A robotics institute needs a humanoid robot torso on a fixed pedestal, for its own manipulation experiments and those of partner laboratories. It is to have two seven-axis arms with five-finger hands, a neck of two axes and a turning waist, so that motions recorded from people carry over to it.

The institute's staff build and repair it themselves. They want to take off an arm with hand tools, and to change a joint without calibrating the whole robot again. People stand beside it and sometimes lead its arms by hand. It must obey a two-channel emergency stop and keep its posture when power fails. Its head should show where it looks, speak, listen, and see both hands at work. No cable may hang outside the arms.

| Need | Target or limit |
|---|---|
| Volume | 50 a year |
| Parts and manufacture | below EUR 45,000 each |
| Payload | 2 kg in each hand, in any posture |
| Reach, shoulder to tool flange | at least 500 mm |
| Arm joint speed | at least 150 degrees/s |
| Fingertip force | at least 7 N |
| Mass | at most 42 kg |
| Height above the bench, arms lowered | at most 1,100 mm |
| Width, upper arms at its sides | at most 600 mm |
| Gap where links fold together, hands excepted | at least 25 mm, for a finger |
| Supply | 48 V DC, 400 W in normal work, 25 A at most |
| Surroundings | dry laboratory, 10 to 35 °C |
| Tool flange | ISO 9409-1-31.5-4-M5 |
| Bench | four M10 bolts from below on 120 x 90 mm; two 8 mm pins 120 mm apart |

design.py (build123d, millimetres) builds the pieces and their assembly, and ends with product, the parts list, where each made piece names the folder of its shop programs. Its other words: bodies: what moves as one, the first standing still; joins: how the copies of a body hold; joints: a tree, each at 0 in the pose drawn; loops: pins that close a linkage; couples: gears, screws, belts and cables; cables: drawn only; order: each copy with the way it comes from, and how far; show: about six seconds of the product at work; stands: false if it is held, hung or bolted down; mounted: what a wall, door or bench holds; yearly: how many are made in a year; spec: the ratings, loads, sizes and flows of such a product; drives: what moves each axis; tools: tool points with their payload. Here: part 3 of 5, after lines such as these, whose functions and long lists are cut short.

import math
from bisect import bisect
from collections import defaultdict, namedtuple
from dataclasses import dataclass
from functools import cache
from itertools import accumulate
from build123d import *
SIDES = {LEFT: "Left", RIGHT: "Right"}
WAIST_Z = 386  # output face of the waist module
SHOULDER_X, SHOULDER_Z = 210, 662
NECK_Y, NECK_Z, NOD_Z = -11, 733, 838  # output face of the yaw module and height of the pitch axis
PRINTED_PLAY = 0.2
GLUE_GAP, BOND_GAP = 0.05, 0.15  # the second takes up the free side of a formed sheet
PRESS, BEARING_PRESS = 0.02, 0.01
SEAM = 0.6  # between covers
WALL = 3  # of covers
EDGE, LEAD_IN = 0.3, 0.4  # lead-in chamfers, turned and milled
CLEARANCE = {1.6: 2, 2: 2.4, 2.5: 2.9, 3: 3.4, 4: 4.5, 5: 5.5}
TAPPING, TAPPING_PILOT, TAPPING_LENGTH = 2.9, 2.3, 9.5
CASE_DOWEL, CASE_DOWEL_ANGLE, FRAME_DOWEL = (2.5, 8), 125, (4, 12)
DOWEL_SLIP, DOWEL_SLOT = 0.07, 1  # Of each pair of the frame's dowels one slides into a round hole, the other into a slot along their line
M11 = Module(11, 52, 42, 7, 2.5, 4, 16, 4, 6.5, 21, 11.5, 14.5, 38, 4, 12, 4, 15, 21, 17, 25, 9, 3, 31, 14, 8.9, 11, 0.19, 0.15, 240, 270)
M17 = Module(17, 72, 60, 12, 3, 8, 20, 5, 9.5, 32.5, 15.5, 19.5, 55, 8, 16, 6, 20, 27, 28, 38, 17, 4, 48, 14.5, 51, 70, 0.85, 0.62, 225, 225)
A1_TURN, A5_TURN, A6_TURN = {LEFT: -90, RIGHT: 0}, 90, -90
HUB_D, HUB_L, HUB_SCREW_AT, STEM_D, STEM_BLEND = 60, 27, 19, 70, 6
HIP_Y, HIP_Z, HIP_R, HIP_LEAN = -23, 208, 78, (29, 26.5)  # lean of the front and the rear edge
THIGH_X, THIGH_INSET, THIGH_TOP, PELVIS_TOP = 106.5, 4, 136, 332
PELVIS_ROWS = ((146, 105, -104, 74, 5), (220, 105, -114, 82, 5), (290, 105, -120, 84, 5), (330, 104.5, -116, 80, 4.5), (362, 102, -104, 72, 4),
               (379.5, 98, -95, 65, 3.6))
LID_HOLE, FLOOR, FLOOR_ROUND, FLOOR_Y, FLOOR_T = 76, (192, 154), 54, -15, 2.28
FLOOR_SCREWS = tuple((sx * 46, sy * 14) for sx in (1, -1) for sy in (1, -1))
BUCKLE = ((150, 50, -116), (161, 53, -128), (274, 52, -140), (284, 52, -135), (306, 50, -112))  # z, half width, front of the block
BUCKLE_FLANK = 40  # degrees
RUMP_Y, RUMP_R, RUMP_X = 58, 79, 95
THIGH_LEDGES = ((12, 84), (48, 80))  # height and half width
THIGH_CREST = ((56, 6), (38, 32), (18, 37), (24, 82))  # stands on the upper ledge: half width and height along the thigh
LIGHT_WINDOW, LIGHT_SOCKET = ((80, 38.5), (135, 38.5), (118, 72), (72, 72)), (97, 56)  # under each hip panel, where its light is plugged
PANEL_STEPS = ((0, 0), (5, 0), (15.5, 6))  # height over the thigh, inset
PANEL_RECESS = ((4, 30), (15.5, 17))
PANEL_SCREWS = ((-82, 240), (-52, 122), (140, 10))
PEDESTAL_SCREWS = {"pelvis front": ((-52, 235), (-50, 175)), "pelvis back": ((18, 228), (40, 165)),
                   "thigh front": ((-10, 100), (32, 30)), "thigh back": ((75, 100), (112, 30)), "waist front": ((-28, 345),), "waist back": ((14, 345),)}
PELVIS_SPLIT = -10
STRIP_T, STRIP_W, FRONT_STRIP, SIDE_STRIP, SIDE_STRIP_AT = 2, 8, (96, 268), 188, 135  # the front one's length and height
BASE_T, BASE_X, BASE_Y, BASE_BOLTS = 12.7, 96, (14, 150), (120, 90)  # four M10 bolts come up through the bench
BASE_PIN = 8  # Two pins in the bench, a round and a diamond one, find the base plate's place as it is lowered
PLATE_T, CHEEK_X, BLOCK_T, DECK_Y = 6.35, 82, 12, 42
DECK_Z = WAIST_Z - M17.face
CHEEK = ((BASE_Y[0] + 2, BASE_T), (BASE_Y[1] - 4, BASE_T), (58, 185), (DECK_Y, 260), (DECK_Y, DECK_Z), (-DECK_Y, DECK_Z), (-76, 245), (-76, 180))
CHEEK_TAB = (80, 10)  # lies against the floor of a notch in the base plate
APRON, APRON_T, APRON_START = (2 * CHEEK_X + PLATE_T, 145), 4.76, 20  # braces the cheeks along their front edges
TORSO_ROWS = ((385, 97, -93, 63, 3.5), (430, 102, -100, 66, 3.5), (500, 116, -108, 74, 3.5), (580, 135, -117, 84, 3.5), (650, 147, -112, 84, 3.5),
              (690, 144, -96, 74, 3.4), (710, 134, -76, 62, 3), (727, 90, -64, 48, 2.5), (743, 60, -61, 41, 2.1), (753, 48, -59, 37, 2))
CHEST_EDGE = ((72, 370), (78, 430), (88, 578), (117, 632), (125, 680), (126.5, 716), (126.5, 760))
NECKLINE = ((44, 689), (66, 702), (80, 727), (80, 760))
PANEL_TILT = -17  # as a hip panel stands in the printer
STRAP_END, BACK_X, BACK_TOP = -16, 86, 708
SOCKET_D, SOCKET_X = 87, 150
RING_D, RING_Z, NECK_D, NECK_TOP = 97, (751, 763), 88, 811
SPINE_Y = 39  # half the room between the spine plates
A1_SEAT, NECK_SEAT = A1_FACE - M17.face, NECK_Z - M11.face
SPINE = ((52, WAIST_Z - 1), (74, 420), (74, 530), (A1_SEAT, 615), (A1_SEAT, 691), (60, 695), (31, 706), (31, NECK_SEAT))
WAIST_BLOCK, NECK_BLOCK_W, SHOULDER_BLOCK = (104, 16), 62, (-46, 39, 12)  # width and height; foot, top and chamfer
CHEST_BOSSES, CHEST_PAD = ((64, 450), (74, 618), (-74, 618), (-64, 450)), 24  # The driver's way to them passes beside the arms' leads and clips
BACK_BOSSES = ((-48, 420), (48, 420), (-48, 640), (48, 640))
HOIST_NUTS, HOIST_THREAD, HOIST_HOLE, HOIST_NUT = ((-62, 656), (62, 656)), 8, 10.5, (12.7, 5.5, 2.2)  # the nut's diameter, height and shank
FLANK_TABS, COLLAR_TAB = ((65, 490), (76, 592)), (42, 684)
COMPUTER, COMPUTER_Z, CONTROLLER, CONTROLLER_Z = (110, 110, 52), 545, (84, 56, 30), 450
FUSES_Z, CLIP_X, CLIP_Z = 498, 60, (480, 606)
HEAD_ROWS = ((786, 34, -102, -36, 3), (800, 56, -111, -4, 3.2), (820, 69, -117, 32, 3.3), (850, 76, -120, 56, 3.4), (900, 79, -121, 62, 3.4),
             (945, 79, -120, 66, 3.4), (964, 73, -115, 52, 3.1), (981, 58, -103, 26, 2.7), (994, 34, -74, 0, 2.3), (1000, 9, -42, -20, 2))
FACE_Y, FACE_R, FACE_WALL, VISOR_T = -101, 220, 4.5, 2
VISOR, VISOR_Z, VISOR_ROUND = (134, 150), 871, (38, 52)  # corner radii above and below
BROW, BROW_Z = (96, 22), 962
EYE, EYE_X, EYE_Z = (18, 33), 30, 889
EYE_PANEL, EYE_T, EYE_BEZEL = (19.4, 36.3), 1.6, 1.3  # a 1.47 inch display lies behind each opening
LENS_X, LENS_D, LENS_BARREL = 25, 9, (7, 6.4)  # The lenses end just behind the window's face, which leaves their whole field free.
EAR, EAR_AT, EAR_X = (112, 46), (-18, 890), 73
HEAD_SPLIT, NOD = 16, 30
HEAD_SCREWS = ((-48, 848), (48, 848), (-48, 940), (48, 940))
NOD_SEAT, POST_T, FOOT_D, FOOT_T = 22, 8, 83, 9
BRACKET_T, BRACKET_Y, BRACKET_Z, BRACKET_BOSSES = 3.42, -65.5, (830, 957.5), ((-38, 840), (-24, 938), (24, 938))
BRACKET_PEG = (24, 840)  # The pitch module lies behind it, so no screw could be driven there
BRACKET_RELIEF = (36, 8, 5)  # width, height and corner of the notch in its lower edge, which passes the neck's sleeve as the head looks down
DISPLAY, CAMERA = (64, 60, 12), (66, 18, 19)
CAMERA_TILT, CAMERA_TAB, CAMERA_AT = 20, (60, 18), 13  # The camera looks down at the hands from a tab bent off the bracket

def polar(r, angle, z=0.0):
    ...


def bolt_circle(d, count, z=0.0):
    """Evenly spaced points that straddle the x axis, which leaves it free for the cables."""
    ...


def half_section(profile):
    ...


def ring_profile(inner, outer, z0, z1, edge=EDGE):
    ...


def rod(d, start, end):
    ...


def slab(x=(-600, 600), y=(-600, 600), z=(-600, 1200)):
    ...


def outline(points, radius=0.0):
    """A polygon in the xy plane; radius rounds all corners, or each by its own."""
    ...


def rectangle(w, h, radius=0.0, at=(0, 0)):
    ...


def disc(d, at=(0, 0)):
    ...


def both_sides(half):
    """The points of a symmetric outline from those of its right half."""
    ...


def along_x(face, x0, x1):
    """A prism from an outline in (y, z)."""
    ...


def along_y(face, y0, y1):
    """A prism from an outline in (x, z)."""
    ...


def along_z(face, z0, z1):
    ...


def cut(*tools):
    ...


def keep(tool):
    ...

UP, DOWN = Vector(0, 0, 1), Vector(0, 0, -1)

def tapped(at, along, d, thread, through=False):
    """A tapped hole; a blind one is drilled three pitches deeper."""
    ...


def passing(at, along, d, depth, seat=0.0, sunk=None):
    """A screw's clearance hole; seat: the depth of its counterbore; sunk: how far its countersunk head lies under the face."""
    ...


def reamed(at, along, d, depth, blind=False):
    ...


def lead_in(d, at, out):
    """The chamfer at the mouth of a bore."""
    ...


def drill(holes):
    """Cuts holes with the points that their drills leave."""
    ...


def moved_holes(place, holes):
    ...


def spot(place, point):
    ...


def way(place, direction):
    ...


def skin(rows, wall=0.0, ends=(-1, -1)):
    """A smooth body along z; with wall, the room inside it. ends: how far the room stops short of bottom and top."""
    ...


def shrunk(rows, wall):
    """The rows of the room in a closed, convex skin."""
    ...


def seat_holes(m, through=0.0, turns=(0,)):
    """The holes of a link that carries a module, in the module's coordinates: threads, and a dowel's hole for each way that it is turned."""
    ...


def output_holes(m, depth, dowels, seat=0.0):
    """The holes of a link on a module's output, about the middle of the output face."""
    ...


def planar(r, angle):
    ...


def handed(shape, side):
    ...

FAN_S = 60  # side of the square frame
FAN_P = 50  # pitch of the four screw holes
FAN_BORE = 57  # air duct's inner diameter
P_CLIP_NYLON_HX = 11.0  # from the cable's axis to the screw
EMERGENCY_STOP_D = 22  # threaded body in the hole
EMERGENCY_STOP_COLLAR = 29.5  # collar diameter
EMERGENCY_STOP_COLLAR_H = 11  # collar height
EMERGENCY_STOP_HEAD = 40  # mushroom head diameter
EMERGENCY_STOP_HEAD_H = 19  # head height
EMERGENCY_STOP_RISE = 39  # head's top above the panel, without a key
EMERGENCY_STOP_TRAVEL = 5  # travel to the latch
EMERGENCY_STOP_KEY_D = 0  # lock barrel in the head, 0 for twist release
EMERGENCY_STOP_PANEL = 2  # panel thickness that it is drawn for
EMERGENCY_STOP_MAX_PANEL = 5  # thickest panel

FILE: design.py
EMERGENCY_STOP_NUT = 29  # fixing ring diameter
EMERGENCY_STOP_NUT_H = 6  # fixing ring height
EMERGENCY_STOP_DEEP = 47  # depth behind the panel's front, without solder tabs
EMERGENCY_STOP_BLOCK_W = 10  # width of one contact block
EMERGENCY_STOP_BLOCK_L = 38  # length of the contact blocks
EMERGENCY_STOP_BLOCKS = 2  # contact blocks side by side
EMERGENCY_STOP_SCREW = 5.5  # head of a terminal screw, turned from behind (0: solder tabs)
EMERGENCY_STOP_TERM_W = 0  # solder tab's width (0: screw terminals)
EMERGENCY_STOP_TERM_T = 0  # solder tab's thickness
EMERGENCY_STOP_TERM_L = 0  # solder tab's length


def make_emergency_stop_body():
    with BuildPart() as body:
        Cylinder(EMERGENCY_STOP_COLLAR / 2, EMERGENCY_STOP_COLLAR_H, align=(Align.CENTER, Align.CENTER, Align.MIN))
        fillet(body.edges().group_by(Axis.Z)[-1], 1.2)
        Cylinder(EMERGENCY_STOP_D / 2, EMERGENCY_STOP_MAX_PANEL + EMERGENCY_STOP_NUT_H + 2, rotation=(180, 0, 0), align=(Align.CENTER, Align.CENTER, Align.MIN))
        with Locations((0, 0, EMERGENCY_STOP_COLLAR_H)):
            Cylinder(0.41 * EMERGENCY_STOP_D + 0.15, 2 * EMERGENCY_STOP_TRAVEL + 2, mode=Mode.SUBTRACT)  # the head's stem slides here
    return body.part


def make_emergency_stop_head():
    with BuildPart() as head:
        with Locations((0, 0, EMERGENCY_STOP_RISE - EMERGENCY_STOP_HEAD_H / 2)):
            Cylinder(EMERGENCY_STOP_HEAD / 2, EMERGENCY_STOP_HEAD_H)
        fillet(head.edges().group_by(Axis.Z)[-1], 0.5 * EMERGENCY_STOP_HEAD_H)
        fillet(head.edges().group_by(Axis.Z)[0], 1.5)
        with Locations((0, 0, EMERGENCY_STOP_COLLAR_H - 0.8)):
            Cylinder(0.41 * EMERGENCY_STOP_D, EMERGENCY_STOP_RISE - EMERGENCY_STOP_COLLAR_H - 2, align=(Align.CENTER, Align.CENTER, Align.MIN))
        if EMERGENCY_STOP_KEY_D:
            with Locations((0, 0, EMERGENCY_STOP_RISE - 1)):
                Cylinder(EMERGENCY_STOP_KEY_D / 2, 5, align=(Align.CENTER, Align.CENTER, Align.MIN))
            with Locations((0, 0, EMERGENCY_STOP_RISE + 4)):
                Box(2, 0.55 * EMERGENCY_STOP_KEY_D, 6, mode=Mode.SUBTRACT)  # keyway
        else:
            with BuildSketch(Plane.XY.offset(EMERGENCY_STOP_RISE)):  # arrows that show the way to turn
                for a in (0, 120, 240):
                    SlotArc(CenterArc((0, 0), 0.19 * EMERGENCY_STOP_HEAD, a, 60), 0.035 * EMERGENCY_STOP_HEAD)
                    with Locations(Location((0.19 * EMERGENCY_STOP_HEAD * math.cos(math.radians(a)), 0.19 * EMERGENCY_STOP_HEAD * math.sin(math.radians(a)), 0), (0, 0, a + 30))):
                        RegularPolygon(0.07 * EMERGENCY_STOP_HEAD, 3)
            extrude(amount=-0.7, mode=Mode.SUBTRACT)
    return head.part


def make_release_button_head():
    """Flush in the same body as the stop button's."""
    with BuildPart() as head:
        with Locations((0, 0, EMERGENCY_STOP_COLLAR_H)):
            Cylinder(0.41 * EMERGENCY_STOP_D, 1.6)
    return head.part

def make_emergency_stop_nut():
    with BuildPart() as nut:
        with Locations((0, 0, -EMERGENCY_STOP_PANEL - EMERGENCY_STOP_NUT_H / 2)):
            Cylinder(EMERGENCY_STOP_NUT / 2, EMERGENCY_STOP_NUT_H)
            with PolarLocations(EMERGENCY_STOP_NUT / 2, 12):
                Cylinder(0.05 * EMERGENCY_STOP_NUT, EMERGENCY_STOP_NUT_H, mode=Mode.SUBTRACT)
            Cylinder(EMERGENCY_STOP_D / 2, EMERGENCY_STOP_NUT_H, mode=Mode.SUBTRACT)
    return nut.part


def make_emergency_stop_contacts():
    top = -EMERGENCY_STOP_MAX_PANEL - EMERGENCY_STOP_NUT_H - 2
    with BuildPart() as contacts:
        with Locations((0, 0, top - 3)):
            Box(EMERGENCY_STOP_COLLAR, EMERGENCY_STOP_COLLAR, 6)  # coupling on the body's end
        fillet(contacts.edges().filter_by(Axis.Z), 2)
        with Locations((0, 0, (top - 6 - EMERGENCY_STOP_DEEP) / 2)):
            with GridLocations(EMERGENCY_STOP_BLOCK_W, 0, EMERGENCY_STOP_BLOCKS, 1):
                Box(EMERGENCY_STOP_BLOCK_W - 0.3, EMERGENCY_STOP_BLOCK_L, EMERGENCY_STOP_DEEP + top - 6)
        if EMERGENCY_STOP_SCREW:
            with GridLocations(EMERGENCY_STOP_BLOCK_W, EMERGENCY_STOP_BLOCK_L, EMERGENCY_STOP_BLOCKS, 2):
                with Locations((0, 0, 8 - EMERGENCY_STOP_DEEP)):
                    Box(4.5, 12, 4.5, mode=Mode.SUBTRACT)  # the wire goes in at the block's end
            with GridLocations(EMERGENCY_STOP_BLOCK_W, EMERGENCY_STOP_BLOCK_L - 10, EMERGENCY_STOP_BLOCKS, 2):
                with Locations((0, 0, -EMERGENCY_STOP_DEEP)):
                    Cylinder(EMERGENCY_STOP_SCREW / 2 + 0.5, 6, mode=Mode.SUBTRACT)
                with Locations((0, 0, 2.2 - EMERGENCY_STOP_DEEP)):
                    Cylinder(EMERGENCY_STOP_SCREW / 2, 2.4)  # terminal screw, sunk
                with Locations((0, 0, 1 - EMERGENCY_STOP_DEEP)):
                    Box(EMERGENCY_STOP_SCREW, 1, 1.6, mode=Mode.SUBTRACT)
        else:
            with Locations((0, 0, -EMERGENCY_STOP_DEEP - EMERGENCY_STOP_TERM_L / 2)):
                with GridLocations(EMERGENCY_STOP_BLOCK_W, EMERGENCY_STOP_BLOCK_L - 1.6 * EMERGENCY_STOP_TERM_W, EMERGENCY_STOP_BLOCKS, 2):
                    Box(EMERGENCY_STOP_TERM_W, EMERGENCY_STOP_TERM_T, EMERGENCY_STOP_TERM_L)
    return contacts.part


# ======== Pedestal

def thigh_outline(inset, bottom, corner=0.0):
    """In (y, z): an arch about the hip and two edges that lean back to the floor."""
    r, hip = HIP_R - inset, Vector(HIP_Y, HIP_Z)
    front, rear = hip + polar(r, 180 + HIP_LEAN[0]), hip + polar(r, HIP_LEAN[1])
    feet = [Vector(p.X + (p.Y - bottom) * math.tan(math.radians(lean)), bottom) for p, lean in zip((front, rear), HIP_LEAN)]
    legs = outline([tuple(p)[:2] for p in (front, *feet, rear)], (0, corner, corner, 0)).outer_wire().edges()
    return Face(Wire([*(e for e in legs if e.center().Y < front.Y or e.length > 2.02 * r), Edge.make_three_point_arc(rear, hip + polar(r, 110), front)]))


def buckle(wall=0.0):
    """The block in front of the pelvis."""
    lean = math.tan(math.radians(BUCKLE_FLANK))
    rows = [(z + wall * (k < 2) - wall * (k > 1), half - wall / 2, front + wall * 1.2) for k, (z, half, front) in enumerate(BUCKLE)]
    return Solid.make_loft([outline(both_sides([(half, front), (half + (-90 - front) * lean, -90)]), (5, 0, 0, 5)).outer_wire().moved(Pos(0, 0, z)) for z, half, front in rows], True)


def rump(wall=0.0):
    half = rectangle(2 * (RUMP_X - wall), RUMP_R - wall, (0, 10 - wall, 10 - wall, 0), (0, (RUMP_R - wall) / 2))
    return Solid.revolve(half, 360, Axis.X).moved(Pos(0, RUMP_Y, HIP_Z - 3))


def thigh(wall=0.0):
    return along_x(thigh_outline(THIGH_INSET + wall, 0.5 - wall), wall - THIGH_X, THIGH_X - wall)


def thigh_face(front, z):
    """On the front or the rear of the thigh at that height, z outward."""
    lean = HIP_LEAN[not front]
    out = polar(1, lean + 180 * front)
    touch = Vector(HIP_Y, HIP_Z) + out * (HIP_R - THIGH_INSET)
    return Plane((0, touch.X + (touch.Y - z) * math.tan(math.radians(lean)), z), x_dir=(1, 0, 0), z_dir=(0, out.X, out.Y)).location


STOP_BUTTON, RELEASE_BUTTON = (Plane((x, 82, 309), x_dir=(1, 0, 0), z_dir=(0, 1, 0)).location for x in (-40, 40))
INLETS = ((-45, 24), (5, 16), (45, 16))  # x and panel hole of the power, Ethernet and safety sockets
SOCKETS, INLET_Z = ("Power inlet", "Ethernet socket", "Safety socket"), 70


@cache
def pedestal_shell():
    with BuildPart() as shell:
        add(skin(PELVIS_ROWS))
        add([buckle(), rump(), thigh()])
        for z, half in THIGH_LEDGES:
            add(along_x(outline([(-11, -1), (11, -1), (7, 3), (-5, 3)]), -half, half).moved(thigh_face(True, z)))
        crest = [outline(both_sides([(x - inset, y - inset) for x, y in THIGH_CREST])).outer_wire().moved(Pos(0, 0, h)) for inset, h in ((0, -1), (4, 2.5))]
        add(Solid.make_loft(crest, True).moved(thigh_face(True, THIGH_LEDGES[-1][0])))
        cut(skin(PELVIS_ROWS, WALL, (WALL, -1)) & slab(z=(0, PELVIS_ROWS[-1][0] - WALL)), buckle(WALL), rump(WALL), thigh(WALL), rod(LID_HOLE, UP * DECK_Z, UP * WAIST_Z))
    return shell.part


def shell_bosses(name, outer=THIGH_X - 1):
    """They reach in to the cheeks; below the waist, the hip panels hide their screws."""
    for side in SIDES:
        for y, z in PEDESTAL_SCREWS[name]:
            inner = side * (CHEEK_X + PLATE_T)
            add(rod(14, (inner, y, z), (side * outer, y, z)))
            cut(rod(CLEARANCE[4], (inner, y, z), (side * 120, y, z)), rod(8.5, (inner + side * 3.5, y, z), (side * 120, y, z)))


def panel_bosses(points):
    for side in SIDES:
        for y, z in points:
            add(rod(8, (side * (THIGH_X - 9), y, z), (side * (THIGH_X - 1), y, z)))
            cut(rod(TAPPING_PILOT, (side * (THIGH_X - 10), y, z), (side * 120, y, z)))


def front_strip_place():
    (z0, _, y0), (z1, _, y1) = BUCKLE[1:3]
    z = FRONT_STRIP[1]
    return Plane((0, y0 + (y1 - y0) * (z - z0) / (z1 - z0), z), x_dir=(1, 0, 0), z_dir=(0, z0 - z1, y1 - y0)).location


def strip_outline(length, play=0.0):
    """A light strip with pointed ends."""
    half, w = length / 2 + 2 * play, STRIP_W / 2 + play
    return outline([(-half, -0.8 - play), (10 - half, -w), (half - 10, -w), (half, -0.8 - play), (half, 0.8 + play), (half - 10, w), (10 - half, w), (-half, 0.8 + play)])


def strip_bed(length, place):
    """A trough behind the wall holds the LED tape; the diffuser closes it."""
    add(along_z(rectangle(length + 3, STRIP_W + 4), -7, -1).moved(place))
    cut(along_z(strip_outline(length, 0.15), -STRIP_T, 6).moved(place), along_z(rectangle(length - 22, 4.4), -5, 0).moved(place),
        rod(3.5, (length / 2 - 14, 0, -8), (length / 2 - 14, 0, -4)).moved(place))


@cache
def make_strip(length):
    with BuildPart() as strip:
        extrude(strip_outline(length), STRIP_T)
    return strip.part


@cache
def make_led_tape(length):
    with BuildPart() as tape:
        extrude(rectangle(length - 24, 4), 1.5)
    return tape.part


@cache
def make_pelvis_front():
    with BuildPart() as part:
        add(pedestal_shell())
        keep(slab(y=(-200, PELVIS_SPLIT - SEAM / 2), z=(THIGH_TOP + SEAM, PELVIS_TOP)))
        shell_bosses("pelvis front")
        panel_bosses(PANEL_SCREWS[:1])
        strip_bed(FRONT_STRIP[0], front_strip_place())
    return part.part


@cache
def make_pelvis_back():
    with BuildPart() as part:
        add(pedestal_shell())
        keep(slab(y=(PELVIS_SPLIT + SEAM / 2, 200), z=(THIGH_TOP + SEAM, PELVIS_TOP)))
        shell_bosses("pelvis back")
        for place in (STOP_BUTTON, RELEASE_BUTTON):
            add(rod(38, DOWN * 7, (0, 0, 0)).moved(place))
            cut(*(rod(d, UP * z0, UP * z1).moved(place) for d, z0, z1 in ((EMERGENCY_STOP_D + 0.3, -9, 5), (34, 0, 9), (32, -12, -WALL))))
    return part.part


@cache
def make_waist_half(front):
    with BuildPart() as part:
        add(pedestal_shell())
        keep(slab(y=(-200, PELVIS_SPLIT - SEAM / 2) if front else (PELVIS_SPLIT + SEAM / 2, 200), z=(PELVIS_TOP + SEAM, 400)))
        shell_bosses("waist front" if front else "waist back", THIGH_X - 5)
        if not front:  # outlets of the pedestal's warm air
            cut(*(along_y(rectangle(3, 22, 1.4, (x, 356)), 50, 100) for x in range(-50, 51, 10)))
    return part.part


def thigh_half(front):
    """Parted along the middle of the thigh."""
    return slab(y=(-300, -SEAM / 2) if front else (SEAM / 2, 300)).moved(Pos(0, HIP_Y, HIP_Z) * Rot(sum(HIP_LEAN) / 2, 0, 0)) & slab(z=(0, THIGH_TOP))


@cache
def make_thigh_front():
    with BuildPart() as part:
        add(pedestal_shell())
        keep(thigh_half(True))
        shell_bosses("thigh front")
        panel_bosses(PANEL_SCREWS[1:2])
    return part.part


@cache
def make_thigh_back():
    with BuildPart() as part:
        add(pedestal_shell())
        keep(thigh_half(False))
        shell_bosses("thigh back")
        panel_bosses(PANEL_SCREWS[2:])
        cut(along_x(outline(LIGHT_WINDOW, 3), -THIGH_X - 1, THIGH_X + 1))
        cut(*(rod(d + 0.3, (x, 0, -5), (x, 0, 2)).moved(thigh_face(False, INLET_Z)) for x, d in INLETS))
        cut(*(along_z(rectangle(3, 26, 1.4, (x, 0)), -5, 2).moved(thigh_face(False, 113)) for x in range(-60, 61, 10)))
    return part.part


def panel_loft(steps, grow=0.0):
    return Solid.make_loft([(Plane.YZ.offset(THIGH_X + h) * thigh_outline(inset + grow, 0.5 + inset + grow, 7)).outer_wire() for h, inset in steps], True)


def side_strip_place():
    """On the slope behind the panel's recess."""
    (h0, i0), (h1, i1) = PANEL_RECESS
    out, down = Vector(0, *planar(1, HIP_LEAN[1])), Vector(0, *planar(1, HIP_LEAN[1] - 90))
    at = Vector(THIGH_X + (h0 + h1) / 2, HIP_Y, HIP_Z) + out * (HIP_R - (i0 + i1) / 2) + down * SIDE_STRIP_AT
    return Plane(at, x_dir=down, z_dir=Vector(i0 - i1, 0, 0) - out * (h1 - h0)).location


def light_port():
    """Where a side light's lead passes the thigh's wall and the cheek."""
    return spot(side_strip_place(), (SIDE_STRIP / 2 - 14, 0, -10))


def light_lead(side):
    """The connector of a side light, on the outside of the cheek."""
    return Plane((side * (CHEEK_X + PLATE_T), *LIGHT_SOCKET), x_dir=(0, 1, 0), z_dir=(side, 0, 0)).location


@cache
def left_hip_panel():
    (h0, i0), (h1, i1) = PANEL_RECESS
    top = PANEL_STEPS[-1][0]
    with BuildPart() as panel:
        add(panel_loft(PANEL_STEPS))
        cut(panel_loft(((-1, 2.5), (4, 2.5), (top - 2.5, 7.5))) - panel_loft(((h0 - 2.5, i0 - 1), (top - 1, i1 - 2.7))))
        cut(panel_loft((PANEL_RECESS[0], (h1 + 1, i1 - (i0 - i1) / (h1 - h0)))))
        strip_bed(SIDE_STRIP, side_strip_place())
        cut(slab(x=(0, THIGH_X)))
        for y, z in PANEL_SCREWS:
            add(rod(8.5, (THIGH_X, y, z), (THIGH_X + top - 2, y, z)))
            cut(rod(3.2, (0, y, z), (140, y, z)), rod(5.8, (THIGH_X + 2.5, y, z), (140, y, z)))
    return panel.part


@cache
def make_hip_panel(side):
    with BuildPart() as part:
        add(handed(left_hip_panel(), side).rotate(Axis.X, PANEL_TILT))
    return part.part


# ======== Torso covers

def torso_socket(wall=0.0):
    half = rectangle(2 * (SOCKET_X + wall), SOCKET_D / 2 - wall, (0, 0, 0, 0) if wall else (0, 3, 3, 0), (0, (SOCKET_D / 2 - wall) / 2))
    return Solid.revolve(half, 360, Axis.X).rotate(Axis.X, -90).moved(Pos(0, 0, SHOULDER_Z))


@cache
def torso_shell():
    with BuildPart() as shell:
        add(skin(TORSO_ROWS))
        add(torso_socket())
        cut(skin(TORSO_ROWS, WALL), rod(SOCKET_D - 2 * WALL, (2.5 - SOCKET_X, 0, SHOULDER_Z), (SOCKET_X - 2.5, 0, SHOULDER_Z)),
            rod(STEM_D + 5, (-200, 0, SHOULDER_Z), (200, 0, SHOULDER_Z)))
    return shell.part


def chest_outline(grow):
    radii = (0, 0, 30, 80, 200, 0, 0)
    return outline(both_sides([(x + grow, z) for x, z in CHEST_EDGE]), radii + radii[::-1])


def neckline(grow):
    radii = (20, 30, 20, 0)
    return outline(both_sides([(x + grow, z - grow) for x, z in NECKLINE[:-1]] + [(NECKLINE[-1][0] + grow, NECKLINE[-1][1] + 1)]), radii + radii[::-1])


def chest_zone(grow):
    return along_y(chest_outline(grow), -130, STRAP_END + grow)


def neckline_zone(grow):
    return along_y(neckline(grow), -130, STRAP_END + 5)


SPINE_OUT = SPINE_Y + PLATE_T


def torso_posts(solids):
    """Cut off inside the wall."""
    for solid in solids:
        add(solid & skin(TORSO_ROWS, WALL / 2))


@cache
def front_wall(thickness):
    """The front of the torso in an even wall, as a formed sheet has it."""
    return Solid.thicken(skin(TORSO_ROWS).faces().sort_by(SortBy.AREA)[-1] & slab(y=(-200, -2), z=(0, RING_Z[0] - 6)), -thickness)


@cache
def make_chest_panel():
    with BuildPart() as part:
        add(front_wall(WALL))
        keep(chest_zone(-SEAM / 2))
        cut(neckline_zone(SEAM / 2), slab(z=(0, WAIST_Z - 0.5)))
    return part.part


@cache
def make_chest_frame():
    """Four posts on pads, bonded behind the chest panel"""
    (x0, z0), (x1, z1) = CHEST_BOSSES[:2]
    ring = lambda grow: outline(both_sides([(x0 + grow, z0 - grow), (x1 + grow, z1 + grow)]), 4 + grow)
    with BuildPart() as part:
        add([rod(CHEST_PAD, (x, -60, z), (x, -130, z)) for x, z in CHEST_BOSSES])
        add(along_y((ring(3) - ring(-3)).face(), -130, -60))
        cut(skin(TORSO_ROWS, 2 * WALL))
        add([rod(9, (x, -SPINE_OUT, z), (x, -130, z)) for x, z in CHEST_BOSSES])
        keep(skin(TORSO_ROWS, WALL / 2))
        cut(front_wall(WALL + BOND_GAP), *(rod(TAPPING_PILOT, (x, -SPINE_OUT, z), (x, -SPINE_OUT - 10, z)) for x, z in CHEST_BOSSES))
    return part.part


def tab_screw(x, z):
    return rod(CLEARANCE[4], (x, SPINE_OUT - 1, z), (x, SPINE_OUT + 10, z))


@cache
def left_flank():
    with BuildPart() as part:
        add(torso_shell())
        keep(slab(x=(40, 200), z=(WAIST_Z - 0.5, 800)))
        cut(chest_zone(SEAM / 2), slab(x=(0, BACK_X + SEAM / 2), y=(0, 200)), slab(y=(STRAP_END - SEAM / 2, 200), z=(BACK_TOP - SEAM / 2, 800)))
        torso_posts(slab(x=(x - 8, 160), y=(SPINE_OUT, SPINE_OUT + 3.5), z=(z - 12, z + 12)) for x, z in FLANK_TABS)
        cut(*(tab_screw(x, z) for x, z in FLANK_TABS))
    return part.part


@cache
def make_flank(side):
    with BuildPart() as part:
        add(handed(left_flank(), side))
    return part.part


@cache
def make_back_panel():
    """With the duct and the outlets of the fan, and its inlets low down"""
    with BuildPart() as part:
        add(torso_shell())
        keep(slab(x=(SEAM / 2 - BACK_X, BACK_X - SEAM / 2), y=(0, 200), z=(WAIST_Z - 0.5, BACK_TOP - SEAM / 2)))
        torso_posts(rod(14, (x, SPINE_OUT, z), (x, 120, z)) for x, z in BACK_BOSSES)
        duct = lambda wall: rectangle(FAN_S + 2 + 2 * wall, FAN_S - 2 + 2 * wall, 2 + wall, (0, COMPUTER_Z))
        torso_posts([along_y((duct(1.6) - duct(0)).face(), SPINE_OUT + SEAM, 120)])
        for x, z in BACK_BOSSES:
            cut(tab_screw(x, z), rod(8.5, (x, SPINE_OUT + 3.5, z), (x, 120, z)))
        add([along_y(rectangle(60, 3.5, 1.7, (0, z + 8 * k)), 50, 120) for z in (COMPUTER_Z, CONTROLLER_Z) for k in range(-3, 4)], mode=Mode.SUBTRACT)
    return part.part


@cache
def make_collar():
    """The neck's ring stands on a flange inside the cone's top."""
    x, z = COLLAR_TAB
    with BuildPart() as part:
        add(torso_shell())
        keep(slab(y=(STRAP_END + SEAM / 2, 200), z=(BACK_TOP + SEAM / 2, 800)) + neckline_zone(-SEAM / 2))
        add(skin(TORSO_ROWS) & slab(z=(RING_Z[0] - WALL, RING_Z[1])))
        add(Solid.revolve(half_section(ring_profile(NECK_D + 1.4, RING_D, *RING_Z, 0.8)), 360, Axis.Z).moved(Pos(0, NECK_Y)))
        torso_posts(slab(x=(side * (x - 9), side * (x + 9)), y=(SPINE_OUT, SPINE_OUT + 3.5), z=(z - 8, 730)) for side in SIDES)
        cut(rod(NECK_D + 1.4, (0, NECK_Y, 735), (0, NECK_Y, 770)), tab_screw(x, z), tab_screw(-x, z))
    return part.part


# ======== Head

def face_cylinder(depth, start=-90):
    """The curve of the face, so far under its surface."""
    return rod(2 * (FACE_R - depth), UP * 700, UP * 1100).rotate(Axis.Z, start).translate((0, FACE_Y + FACE_R))


def ear_prism(side, wall=0.0):
    h, w = EAR[0] / 2 + wall, EAR[1] / 2 + wall
    y, z = EAR_AT
    shape = outline([(y - w, z - h + 14), (y + w, z - h - 2), (y + w, z + h + 6), (y - w + 3, z + h - 24)], (24, 9, 5, 30))
    return along_x(shape, side * (EAR_X - wall), side * 100)


def neck_sweep():
    """What the neck passes through as the head nods."""
    r, tilt = RING_D / 2 + 1, math.radians(NOD)
    y, z = r / math.cos(tilt) + 70 * math.tan(tilt), NOD_Z - NECK_TOP - 24
    return Solid.make_loft([rectangle(2 * r, 2 * half, r - 0.01, (0, NECK_Y)).outer_wire().moved(Pos(0, 0, NOD_Z - drop)) for half, drop in ((y, 70), (r / math.cos(tilt) + z * math.tan(tilt), z))], True)


@cache
def head_shell():
    with BuildPart() as shell:
        add(skin(HEAD_ROWS))
        keep(face_cylinder(0))
        cut(*(ear_prism(side) for side in SIDES))
        cut((skin(shrunk(HEAD_ROWS, WALL)) & face_cylinder(FACE_WALL)) - [ear_prism(side, WALL) for side in SIDES], neck_sweep())
    return shell.part


def visor_outline(play=0.0):
    (w, h), (upper, lower) = VISOR, VISOR_ROUND
    return rectangle(w + 2 * play, h + 2 * play, (lower, upper, upper, lower), (0, VISOR_Z))


def brow_outline(play=0.0):
    w, h = BROW
    return rectangle(w + 2 * play, h + 2 * play, (3, h - 5, h - 5, 3), (0, BROW_Z))


def eye_outline(play=0.0):
    return rectangle(EYE_PANEL[0] + 2 * play, EYE_PANEL[1] + 2 * play, play)


def eye_place(side):
    """The back of an eye's display, z outward."""
    r = FACE_R - VISOR_T - EYE_BEZEL - EYE_T
    return Pos(0, FACE_Y + FACE_R, EYE_Z) * Rot(0, 0, side * math.degrees(EYE_X / r)) * Pos(0, -r, 0) * Rot(90, 0, 0)


def pane(flat):
    """Its edges lean toward the middle of the face's curve."""
    squeeze = lambda y: (FACE_Y + FACE_R - y) / (FACE_R - VISOR_T / 2)
    rim = lambda y: Wire([Edge.make_spline([(math.tan(p.X / (FACE_R - VISOR_T / 2)) * (FACE_R - VISOR_T / 2) * squeeze(y), y, p.Y) for p in e.positions([k / 6 for k in range(7)])])
                          for e in flat.outer_wire().edges()])
    return Solid.make_loft([rim(FACE_Y - 3), rim(FACE_Y + 22)], True)


def lens_outlines():
    return [disc(LENS_D, (side * LENS_X, BROW_Z)) for side in SIDES]


def face_pane(flat, holes):
    with BuildPart() as part:
        add(pane(flat))
        keep(face_cylinder(0, 90))
        cut(face_cylinder(VISOR_T, 90), *(pane(hole) for hole in holes))
    return part.part


@cache
def make_visor():
    return face_pane(visor_outline(), [])


@cache
def make_brow_window():
    return face_pane(brow_outline(), lens_outlines())


@cache
def make_eye():
    """A small screen behind the closed visor, on which the eye is drawn and moved."""
    with BuildPart() as eye:
        extrude(eye_outline(), EYE_T)
    return eye.part


def head_posts(solids):
    for solid in solids:
        add(solid & skin(shrunk(HEAD_ROWS, WALL / 2)) & face_cylinder(FACE_WALL - 1))


@cache
def make_helmet_front():
    with BuildPart() as part:
        add(head_shell())
        keep(slab(y=(-200, HEAD_SPLIT - SEAM / 2)))
        cut(*(pane(flat) - face_cylinder(VISOR_T) for flat in (visor_outline(0.3), brow_outline(0.3))))
        cut(along_y(rectangle(2 * LENS_X + 12, 12, 5.9, (0, BROW_Z)), -120, -85), along_z(rectangle(CAMERA[0] + 1, CAMERA[1] + 1, 3.5), 0, CAMERA[2] + 0.5).moved(camera_place()))
        for side in SIDES:
            add(along_z(eye_outline(2), -0.5, EYE_T).moved(eye_place(side)))
            cut(along_z(eye_outline(2 * PRINTED_PLAY), -1, EYE_T).moved(eye_place(side)), along_z(rectangle(*EYE, EYE[0] / 2 - 0.01), 0, 4).moved(eye_place(side)))
        head_posts(rod(9, (x, BRACKET_Y - BRACKET_T, z), (x, -120, z)) for x, z in (*BRACKET_BOSSES, BRACKET_PEG))
        peg = half_section([(0, -1), (CLEARANCE[3] - PRINTED_PLAY, -1), (CLEARANCE[3] - PRINTED_PLAY, BRACKET_T + 1, 0.6), (0, BRACKET_T + 1)])
        add(Solid.revolve(peg, 360, Axis.Z).moved(Plane((BRACKET_PEG[0], BRACKET_Y - BRACKET_T, BRACKET_PEG[1]), z_dir=(0, 1, 0)).location))
        head_posts(along_y(rectangle(50, 9, 4.4, (math.copysign(abs(x) + 20.5, x), z)), HEAD_SPLIT - 13, HEAD_SPLIT - SEAM / 2) for x, z in HEAD_SCREWS)
        cut(*(rod(TAPPING_PILOT, (x, BRACKET_Y, z), (x, BRACKET_Y - 13, z)) for x, z in BRACKET_BOSSES))
        cut(*(rod(TAPPING_PILOT, (x, HEAD_SPLIT, z), (x, HEAD_SPLIT - 14, z)) for x, z in HEAD_SCREWS))
    return part.part


SPEAKER_D, SPEAKER_AT = 36, (0, 52, 900)


@cache
def make_helmet_back():
    x0, y0, z0 = SPEAKER_AT
    with BuildPart() as part:
        add(head_shell())
        keep(slab(y=(HEAD_SPLIT + SEAM / 2, 200)))
        head_posts(rod(10, (x, HEAD_SPLIT - SEAM / 2, z), (x, 100, z)) for x, z in HEAD_SCREWS)
        head_posts([rod(SPEAKER_D + 4, SPEAKER_AT, (x0, 100, z0)) - rod(SPEAKER_D - 4, SPEAKER_AT, (x0, 100, z0))])
        for x, z in HEAD_SCREWS:
            cut(rod(3.2, (x, 0, z), (x, 100, z)), rod(6.2, (x, HEAD_SPLIT + 2.2, z), (x, 100, z)))
        add([along_y(rectangle(20, 2, 0.9, (x0, z0 + 5 * k)), y0, 100) for k in range(-2, 3)], mode=Mode.SUBTRACT)
    return part.part


SLEEVE_CIRCLE = 72


@cache
def make_neck_sleeve():
    top = NECK_TOP - NECK_Z
    with BuildPart() as part:
        revolve(half_section([(NECK_D - 5, top), (NECK_D, top, 0.8), (NECK_D, FOOT_T - 5), (NECK_D - 4, FOOT_T - 5), (NECK_D - 4, FOOT_T - 1), (SLEEVE_CIRCLE - 8, FOOT_T - 1),
                              (SLEEVE_CIRCLE - 8, FOOT_T + 2), (NECK_D - 5, FOOT_T + 2)]), Axis.Z)
        cut(rod(NECK_D - 5, UP, UP * 20) - slab(x=(-6, 6)), *(rod(CLEARANCE[3], p, p + UP * 20) for p in bolt_circle(SLEEVE_CIRCLE, 2)))
    return part.part


# ======== Frames and what they carry

def base_bolt_points():
    return [(sx * BASE_BOLTS[0] / 2, sum(BASE_Y) / 2 + sy * BASE_BOLTS[1] / 2) for sx in SIDES for sy in SIDES]


POWER_BOARD, POWER_BOARD_AT, SPACER_H = (90, 64), (0, 82), 8
POWER_TERMINALS = {"inlet": (-22, 23), "drives": (-22, -23), "12 V converter": (0, -25), "24 V converter": (12, -25), "12 V": (4, 25),
                   "front light": (26, -25), "Left light": (28, 25), "Right light": (16, 25)}
POWER_BOARD_HOLES = tuple((sx * 40.5, sy * 27.5) for sx in SIDES for sy in SIDES)


def base_plate_outline():
    notches = [rectangle(2 * (BASE_X - CHEEK_X), CHEEK_TAB[0] + 0.4, 0, (side * BASE_X, sum(BASE_Y) / 2)) for side in SIDES]
    return (rectangle(2 * BASE_X, BASE_Y[1] - BASE_Y[0], 6, (0, sum(BASE_Y) / 2)) - notches).face()


def base_plate_holes():
    board = [tapped((POWER_BOARD_AT[0] + x, POWER_BOARD_AT[1] + y, BASE_T), DOWN, 3, 7.5) for x, y in POWER_BOARD_HOLES]
    pins = [reamed((side * BASE_BOLTS[0] / 2, sum(BASE_Y) / 2, 0), UP, BASE_PIN, BASE_T + 0.2)._replace(sink=BASE_PIN + 4) for side in SIDES]
    return board + pins + [tapped((*p, BASE_T), DOWN, 10, BASE_T, True) for p in base_bolt_points()]


@cache
def make_base_plate():
    with BuildPart() as plate:
        extrude(base_plate_outline(), BASE_T)
        drill(base_plate_holes())
    return plate.part


STATIONS, STATION_SPAN = ((-12, 262), (-8, 198), (52, 68)), 36  # (y, z) of the units on the cheeks
DECK_SCREWS, DECK_DOWELS = (-28, 0, 28), (-14, 14)


def cheek_outline():
    (w, h), y = CHEEK_TAB, sum(BASE_Y) / 2
    tab = [(y - w / 2, BASE_T), (y - w / 2, BASE_T - h), (y + w / 2, BASE_T - h), (y + w / 2, BASE_T)]
    return outline([CHEEK[0], *tab, *CHEEK[1:]], (0, 0, 2, 2, 0, 0, 30, 30, 2, 2, 20, 20)) - [rectangle(44, 40, 12, (0, 313)), rectangle(50, 34, 14, (8, 138)), disc(8, tuple(light_port())[1:])]


def plate_dowel_hole(x, y):
    return reamed((x, y, PLATE_T), DOWN, FRAME_DOWEL[0] - PRESS, PLATE_T + 0.2)


def cheek_deck_holes():
    """They are drilled and reamed in line through both cheeks after welding."""
    holes = [passing((y, DECK_Z - BLOCK_T / 2, PLATE_T), DOWN, 5, PLATE_T) for y in DECK_SCREWS]
    return holes + [plate_dowel_hole(y, DECK_Z - BLOCK_T / 2) for y in DECK_DOWELS]


def cheek_holes():
    holes = [passing((y + side * STATION_SPAN / 2, z, PLATE_T), DOWN, 4, PLATE_T) for y, z in STATIONS for side in SIDES]
    return holes + [tapped((*p, PLATE_T), DOWN, 4, PLATE_T, True) for points in PEDESTAL_SCREWS.values() for p in points]


@cache
def make_cheek():
    with BuildPart() as plate:
        extrude(cheek_outline(), PLATE_T, dir=UP)
        drill(cheek_holes() + cheek_deck_holes())
    return plate.part


def apron_outline():
    return rectangle(*APRON, 2, (0, APRON_START + APRON[1] / 2))


def apron_place():
    foot, knee = (Vector(0, *CHEEK[k]) for k in (0, -1))
    return Plane(foot, x_dir=(1, 0, 0), z_dir=Vector(1, 0, 0).cross(knee - foot)).location


@cache
def make_apron():
    with BuildPart() as plate:
        extrude(apron_outline(), APRON_T)
    return plate.part


# A block is milled from plate: its outline, the heights of its faces, its bores (diameter, centre, floor) and its holes.
Block = namedtuple("Block", "shape low high bores holes")


def edge_holes(screws, dowels, half, z, turn=False):
    at = lambda x, y: (y, x) if turn else (x, y)
    return ([tapped((*at(x, side * half), z), (*at(0, -side), 0), 5, 11.5) for x in screws for side in SIDES]
            + [reamed((*at(x, side * half), z), (*at(0, -side), 0), FRAME_DOWEL[0] + DOWEL_SLIP, FRAME_DOWEL[1] - PLATE_T + 1.2, True)._replace(slot=slot)
               for x, slot in zip(dowels, ((*at(1, 0), 0), None)) for side in SIDES])


def deck():
    holes = seat_holes(M17, BLOCK_T) + edge_holes(DECK_SCREWS, DECK_DOWELS, CHEEK_X, -BLOCK_T / 2, True)
    return Block(rectangle(2 * CHEEK_X, 2 * DECK_Y), -BLOCK_T, 0, [(M17.body_d, (0, 0), -BLOCK_T)], holes)


WAIST_SCREWS, SHOULDER_SCREWS, NECK_SCREWS = (-42, 42), (-38, 21), (-24, 24)
WAIST_DOWELS, SHOULDER_DOWELS, NECK_DOWELS = (-30, 30), (-28, 5), (-12, 12)  # They stand in the front plate, and the blocks are hung on them.


def waist_block():
    """Drawn upside down, as it is milled."""
    w, h = WAIST_BLOCK
    holes = moved_holes(Rot(180, 0, 0), output_holes(M17, h - 1, 1, h - 1 - M17.clamp)) + [tapped((*p, 1), DOWN, 3, 7) for p in FLOOR_SCREWS]
    return Block(rectangle(w, 2 * SPINE_Y), 1 - h, 1, [(M17.out_d, (0, 0), 0), (20, (0, 0), 1 - h)], holes + edge_holes(WAIST_SCREWS, WAIST_DOWELS, SPINE_Y, 1 - h / 2))


def floor_outline():
    return rectangle(*FLOOR, FLOOR_ROUND, (0, FLOOR_Y)) - disc(M17.flange_d + 2)


def floor_holes():
    return [passing((*p, 0), UP, 3, FLOOR_T, sunk=0) for p in FLOOR_SCREWS]


@cache
def make_torso_floor():
    with BuildPart() as plate:
        extrude(floor_outline(), FLOOR_T, dir=UP)
        drill(floor_holes())
    return plate.part


def shoulder_block():
    foot, top, c = SHOULDER_BLOCK
    shape = outline([(foot, -SPINE_Y), (top - c, -SPINE_Y), (top, c - SPINE_Y), (top, SPINE_Y - c), (top - c, SPINE_Y), (foot, SPINE_Y)])
    holes = seat_holes(M17, BLOCK_T, A1_TURN.values()) + edge_holes(SHOULDER_SCREWS, SHOULDER_DOWELS, SPINE_Y, -BLOCK_T / 2)
    return Block(shape, -BLOCK_T, 0, [(M17.body_d, (0, 0), -BLOCK_T)], holes)


def neck_block():
    holes = moved_holes(Pos(0, NECK_Y), seat_holes(M11)) + edge_holes(NECK_SCREWS, NECK_DOWELS, SPINE_Y, -BLOCK_T / 2)
    return Block(rectangle(NECK_BLOCK_W, 2 * SPINE_Y), -BLOCK_T, 0, [(M11.body_d, (0, NECK_Y), -BLOCK_T)], holes)


POST_H, POST_SCREW = NOD_Z - NECK_Z - FOOT_T + 1, 18


def neck_post():
    r = M11.flange_d / 2 + 1
    holes = seat_holes(M11, POST_T) + [tapped((-POST_H, side * POST_SCREW, -POST_T / 2), (1, 0, 0), 4, 9) for side in SIDES]
    return Block(outline([(-POST_H, -r), (r, -r), (r, r), (-POST_H, r)], (0, r - 0.01, r - 0.01, 0)), -POST_T, 0, [(M11.body_d, (0, 0), -POST_T), (30, (-58, 0), -POST_T)], holes)


@cache
def make_block(block):
    b = block()
    with BuildPart() as part:
        add(along_z(b.shape, b.low, b.high))
        cut(*(rod(d, (*at, floor), (*at, b.high)) for d, at, floor in b.bores), *(lead_in(d, (*at, b.high), UP) for d, at, _ in b.bores[:1]))
        drill(b.holes)
    return part.part

def block_points(waist, neck, shoulder):
    """(x, z) on the spine plates."""
    return ([(x, WAIST_Z - 1 + WAIST_BLOCK[1] / 2) for x in waist] + [(x, NECK_SEAT - BLOCK_T / 2) for x in neck]
            + [(side * (A1_SEAT - BLOCK_T / 2), SHOULDER_Z + dz) for side in SIDES for dz in shoulder])


BLOCK_SCREWS, BLOCK_DOWELS = block_points(WAIST_SCREWS, NECK_SCREWS, SHOULDER_SCREWS), block_points(WAIST_DOWELS, NECK_DOWELS, SHOULDER_DOWELS)
COMPUTER_SCREWS = tuple((sx * 45, sz * 45) for sx in SIDES for sz in SIDES)
FAN_SCREWS = tuple((sx * FAN_P / 2, sz * FAN_P / 2) for sx in SIDES for sz in SIDES)


def spine_outline(front):
    windows = [rectangle(110, 40, 14, (0, 655)) if front else rectangle(60, 50, 14, (0, 640)), disc(FAN_BORE, (0, COMPUTER_Z)), *[rectangle(64, 50, 14, (0, 455))] * (not front)]
    return outline(both_sides(SPINE), (2, 20, 40, 6, 3, 20, 6, 2) + (2, 6, 20, 3, 6, 40, 20, 2)) - windows - [disc(9, p) for p in CHEST_BOSSES if not front]


def spine_holes(front):
    top = lambda x, z: (x, z, PLATE_T)
    holes = [passing(top(*p), DOWN, 5, PLATE_T) for p in BLOCK_SCREWS]
    if front:
        units = [(x, COMPUTER_Z + z) for x, z in COMPUTER_SCREWS] + [(side * STATION_SPAN / 2, CONTROLLER_Z) for side in SIDES]
        holes += [tapped(top(side * (CLIP_X - P_CLIP_NYLON_HX), z), DOWN, 4, PLATE_T, True) for side in SIDES for z in CLIP_Z]
        holes += [plate_dowel_hole(*p) for p in BLOCK_DOWELS]
        return holes + [passing(top(*p), DOWN, 4, PLATE_T) for p in units] + [passing(top(*p), DOWN, 3, PLATE_T) for p in CHEST_BOSSES]
    covers = [*BACK_BOSSES, *((side * x, z) for side in SIDES for x, z in (*FLANK_TABS, COLLAR_TAB)), *((x, COMPUTER_Z + z) for x, z in FAN_SCREWS)]
    holes += [passing(top(side * STATION_SPAN / 2, FUSES_Z), DOWN, 4, PLATE_T) for side in SIDES]
    holes += [reamed(top(*p), DOWN, HOIST_HOLE, PLATE_T + 0.2) for p in HOIST_NUTS]
    return holes + [tapped(top(*p), DOWN, 4, PLATE_T, True) for p in covers]


@cache
def make_spine_plate(front):
    with BuildPart() as plate:
        extrude(spine_outline(front), PLATE_T, dir=UP)
        drill(spine_holes(front))
    return plate.part


@cache
def make_hoist_nut():
    """Clinched into the plate's inner face, so that the ring's bolt draws it home."""
    d, height, shank = HOIST_NUT
    with BuildPart() as nut:
        revolve(half_section([(HOIST_THREAD, height), (d, height, EDGE), (d, 0), (HOIST_HOLE + PRESS, 0), (HOIST_HOLE + PRESS, -shank, 0.2), (HOIST_THREAD, -shank)]), Axis.Z)
    return nut.part


def neck_foot_profile():
    return [(14, FOOT_T - 1, 1), (FOOT_D, FOOT_T - 1, 0.5), (FOOT_D, -1, 0.5), (M11.out_d, -1, EDGE), (M11.out_d, 0), (14, 0, 0.5)]


def post_screw_points(z):
    return [Vector(NOD_SEAT - POST_T / 2, side * POST_SCREW, z) for side in SIDES]


def neck_foot_holes():
    top = FOOT_T - 1
    return (output_holes(M11, top, 1, top - M11.clamp) + [passing(p, UP, 4, FOOT_T, 4.4) for p in post_screw_points(-1)]
            + [tapped(p, DOWN, 3, FOOT_T, True) for p in bolt_circle(SLEEVE_CIRCLE, 2, top)])


@cache
def make_neck_foot():
    with BuildPart() as part:
        revolve(half_section(neck_foot_profile()), Axis.Z)
        drill(neck_foot_holes())
    return part.part


NOD_FACE = NOD_SEAT + M11.face
NOD_PLACE = Plane((NOD_SEAT, NECK_Y, NOD_Z), x_dir=(0, 0, 1), z_dir=(1, 0, 0)).location
BRACKET_BEND, BRACKET_EDGE, BRACKET_EAR = BRACKET_T, -43, 21
BRACKET_EAR_TOP = BRACKET_Z[0] + 70
DISPLAY_SCREWS, CAMERA_SCREWS = ((-20, 0), (20, 0)), ((-22.5, 0), (22.5, 0))


def bracket_ear():
    """In (y, z), up to the bend."""
    y, r = BRACKET_Y + BRACKET_BEND, BRACKET_EAR
    return outline([(y, BRACKET_Z[0]), (NECK_Y - r - 6, BRACKET_Z[0]), (NECK_Y - r + 4, NOD_Z - r), (NECK_Y + r, NOD_Z - r), (NECK_Y + r, NOD_Z + r), (y + 8, BRACKET_EAR_TOP), (y, BRACKET_EAR_TOP)],
                   (0, 6, 14, r - 1, 16, 6, 0)) - disc(13, (NECK_Y, NOD_Z))


def bracket_face():
    """In (x, z), up to the bend."""
    x, (z0, z1), tab = NOD_FACE - BRACKET_BEND, BRACKET_Z, CAMERA_TAB[0] / 2
    width, height, corner = BRACKET_RELIEF
    return outline([(BRACKET_EDGE, z0), (x, z0), (x, BRACKET_EAR_TOP), (x - 2, BRACKET_EAR_TOP), (tab, z1 - 10), (tab, z1), (-tab, z1), (-tab, z1 - 10), (BRACKET_EDGE, z1 - 23)],
                   (5, 0, 0, 0, 0, 0, 0, 5, 5)) - rectangle(26, 20, 5, (0, 918)) - rectangle(width, 2 * height, corner, (0, z0))


def tab_bend():
    """The axis about which the camera's tab is bent."""
    return Axis((0, BRACKET_Y - BRACKET_T - BRACKET_BEND, BRACKET_Z[1]), (1, 0, 0))


def camera_place():
    """On the tab's front, z along the camera's line of sight."""
    return Pos(tab_bend().position) * Rot(90 + CAMERA_TILT, 0, 0) * Pos(0, CAMERA_AT, -BRACKET_BEND)


def bracket_tab():
    """From the bend on."""
    return rectangle(*CAMERA_TAB, (0, 5, 5, 0), (0, CAMERA_TAB[1] / 2))


def bracket_holes():
    face = [*BRACKET_BOSSES, BRACKET_PEG, *((x, EYE_Z + z) for x, z in DISPLAY_SCREWS)]
    camera = moved_holes(camera_place(), [passing((*p, -BRACKET_T), UP, 3, BRACKET_T) for p in CAMERA_SCREWS])
    return [passing((x, BRACKET_Y, z), (0, -1, 0), 3, BRACKET_T) for x, z in face] + camera + moved_holes(NOD_PLACE * Pos(0, 0, M11.face), output_holes(M11, BRACKET_T, 1))


@cache
def make_head_bracket():
    x, y = NOD_FACE - BRACKET_BEND, BRACKET_Y + BRACKET_BEND
    with BuildPart() as part:
        add(along_x(bracket_ear(), NOD_FACE, NOD_FACE + BRACKET_T))
        add(along_z(((disc(2 * (BRACKET_BEND + BRACKET_T), (x, y)) - disc(2 * BRACKET_BEND, (x, y))) & rectangle(20, 20, 0, (x + 10, y - 10))).face(), BRACKET_Z[0], BRACKET_EAR_TOP))
        add(along_y(bracket_face(), BRACKET_Y - BRACKET_T, BRACKET_Y))
        revolve(rectangle(CAMERA_TAB[0], BRACKET_T).moved(Pos(0, BRACKET_Y - BRACKET_T / 2, BRACKET_Z[1])), tab_bend(), CAMERA_TILT)
        add(along_z(bracket_tab(), -BRACKET_T, 0).moved(camera_place() * Pos(0, -CAMERA_AT)))
        drill(bracket_holes())
    return part.part


# A bought unit in its case: length, width and height over its mounting face, its tapped holes and their thread.
Unit = namedtuple("Unit", "size holes thread")
PAIR = ((-STATION_SPAN / 2, 0), (STATION_SPAN / 2, 0))
CONTACTOR, SAFETY_RELAY, CONVERTER, RESISTOR = Unit((52, 46, 58), PAIR, 4), Unit((72, 22.5, 68), PAIR, 4), Unit((66, 46, 22), PAIR, 4), Unit((66, 28, 16), PAIR, 4)
COMPUTER_UNIT, CONTROLLER_UNIT = Unit(COMPUTER, COMPUTER_SCREWS, 4), Unit(CONTROLLER, PAIR, 4)
FUSE_BLOCK = Unit((106, 28, 16), PAIR, 4)
DISPLAY_UNIT, CAMERA_UNIT = Unit(DISPLAY, DISPLAY_SCREWS, 3), Unit(CAMERA, CAMERA_SCREWS, 3)
UNIT_THREAD, PANEL_THREAD = 7.5, 15


@cache
def make_unit(unit, fins=0):
    length, width, height = unit.size
    with BuildPart() as case:
        extrude(rectangle(length, width, 3), height)
        add([rod(unit.thread, (*p, 0), (*p, UNIT_THREAD)) for p in unit.holes], mode=Mode.SUBTRACT)
        for k in range(fins):
            x = length * ((k + 1) / (fins + 1) - 0.5)
            cut(slab(x=(x - 2, x + 2), z=(0.7 * height, height)))
    return case.part


@cache
def make_camera():
    d, length = LENS_BARREL
    with BuildPart() as camera:
        add(make_unit(CAMERA_UNIT))
        add([rod(d, (side * LENS_X, 0, CAMERA[2]), (side * LENS_X, 0, CAMERA[2] + length)) for side in SIDES])
    return camera.part


@cache
def make_speaker():
    with BuildPart() as speaker:
        revolve(half_section([(0, -3), (SPEAKER_D - 5, -0.5), (SPEAKER_D - 5, 0), (SPEAKER_D, 0), (SPEAKER_D, -3), (20, -7), (20, -12, 1), (0, -12)]), Axis.Z)
    return speaker.part


@cache
def make_inlet(d):
    with BuildPart() as inlet:
        revolve(half_section([(0, 3.5), (d - 7.6, 3.5), (d - 7.6, -5), (d - 4, -5), (d - 4, 4), (d + 4, 4, 0.4), (d + 4, 0), (d, 0), (d, -PANEL_THREAD), (d - 4, -PANEL_THREAD),
                              (d - 4, -PANEL_THREAD - 4, 1), (0, -PANEL_THREAD - 4)]), Axis.Z)
    return inlet.part


@cache
def make_panel_nut(d):
    with BuildPart() as nut:
        add(along_z(outline([planar(0.58 * (d + 3), 60 * k) for k in range(6)]), -WALL - 3, -WALL))
        cut(rod(d, UP, DOWN * 20))
    return nut.part


# ======== Where each copy stands, what it moves with, what holds it and when it goes in

PLACES, BODIES, STANDARD = defaultdict(list), defaultdict(list, pedestal=[]), {}
JOINS, JOINTS, LOOPS, COUPLES, DRIVES, TOOLS, CABLES, ORDER = [], [], [], [], [], [], [], []
X, Y = Vector(1, 0, 0), Vector(0, 1, 0)
HOME, FLIP = Location(), Rot(180, 0, 0)


def listed(v):
    return [round(c, 4) for c in v]


def put(piece, place, body):
    PLACES[piece].append(place)
    BODIES[body].append(name := f"{piece}-{len(PLACES[piece])}")
    return name


def step(names, place=HOME, direction=UP, travel=40):
    return {"put": [names] if isinstance(names, str) else names, "from": listed(way(place, direction)), "travel": travel}


def group(name, steps):
    ORDER.append({"group": name, "steps": steps})
    return "@" + name


def fit(piece, place, body, direction=UP, travel=40, **holds):
    """One copy and its step; press=, glue= and so on name what it is joined to."""
    name = put(piece, place, body)
    JOINS.extend([name, other, kind] for kind, other in holds.items())
    return name, step(name, place, direction, travel)


def fasten(kind, size, place, points, body, out=UP):
    """A step that drives screws; points are where their heads bear, out is the way that they come from."""
    d, length = size
    piece = f"Tapping screw {d}x{length}" if kind == "Tapping" else f"{kind} screw M{d}x{length}, thread lock"
    STANDARD[piece] = {"Cap": f"ISO4762 M{d}x{length}", "Button": f"ISO7380 M{d}x{length}", "Sunk": f"ISO10642 M{d}x{length}", "Set": f"ISO4026 M{d}x{length}",
                       "Tapping": f"TAPPING {d}x{length}"}[kind]
    return step([put(piece, place * Plane(Vector(p), z_dir=out).location, body) for p in points], place, out, length + 3)


def tap_in(place, points, body, out):
    return fasten("Tapping", (TAPPING, TAPPING_LENGTH), place, points, body, out)


def fasten_round(size, place, points, body, sunk):
    """Countersunk screws that come from all sides."""
    return [fasten("Sunk", size, place, [p + inward * sunk], body, -inward) for p, inward in points]


PINS = {"Pin": "ISO2338 {}x{}", "Dowel": "hardened dowel pin {} m6 x {}, steel, ISO 8734", "Knurled pin": "knurled pin {} x {}, hardened steel, with a band of straight knurl, 0.2 over size"}


def pin(size, place, point, along, body, holder, kind="Dowel"):
    """A step that presses a pin in; it comes from its far end."""
    STANDARD[piece := "{} {}x{}".format(kind, *size)] = PINS[kind].format(*size)
    return fit(piece, place * Plane(Vector(point), z_dir=along).location, body, UP, size[1] + 8, press=holder)[1]


def joint(name, on, moves, place, axis=UP, limits=None, kind="hinge"):
    JOINTS.append({"name": name, "type": kind, "on": on, "moves": moves, "at": listed(place.position), "axis": listed(way(place, axis)), **({"range": listed(limits)} if limits else {})})


def cable(d, finish, *corners):
    """corners: (body, point) along its way; it is bent round each at three diameters."""
    bodies, points = [body for body, _ in corners], [Vector(p) for _, p in corners]
    legs = [b - a for a, b in zip(points, points[1:])]
    through = [(bodies[0], points[0], legs[0])]
    for body, p, u, v in zip(bodies[1:], points[1:], legs, legs[1:]):
        lead = min(3.1 * d * math.tan(math.radians(u.get_angle(v)) / 2), (p - through[-1][1]).length - 0.1, 0.7 * v.length)
        through += [(body, p - u.normalized() * lead, u), (body, p + v.normalized() * lead, v)] if lead > 0.3 else [(body, p, u + v)]
    through.append((bodies[-1], points[-1], legs[-1]))
    CABLES.append({"d": d, "finish": finish, "through": [[body, listed(p), listed(to.normalized())] for body, p, to in through]})


def bearing(size, place, outer_body, inner_body, housing=None, shaft=None):
    rings = [put(f"Bearing {size} outer ring", place, outer_body), put(f"Bearing {size} inner ring", place, inner_body)]
    JOINS.extend([ring, seat, "press"] for ring, seat in zip(rings, (housing, shaft)) if seat)
    return rings


Fitted = namedtuple("Fitted", "group flange m seat out case output")
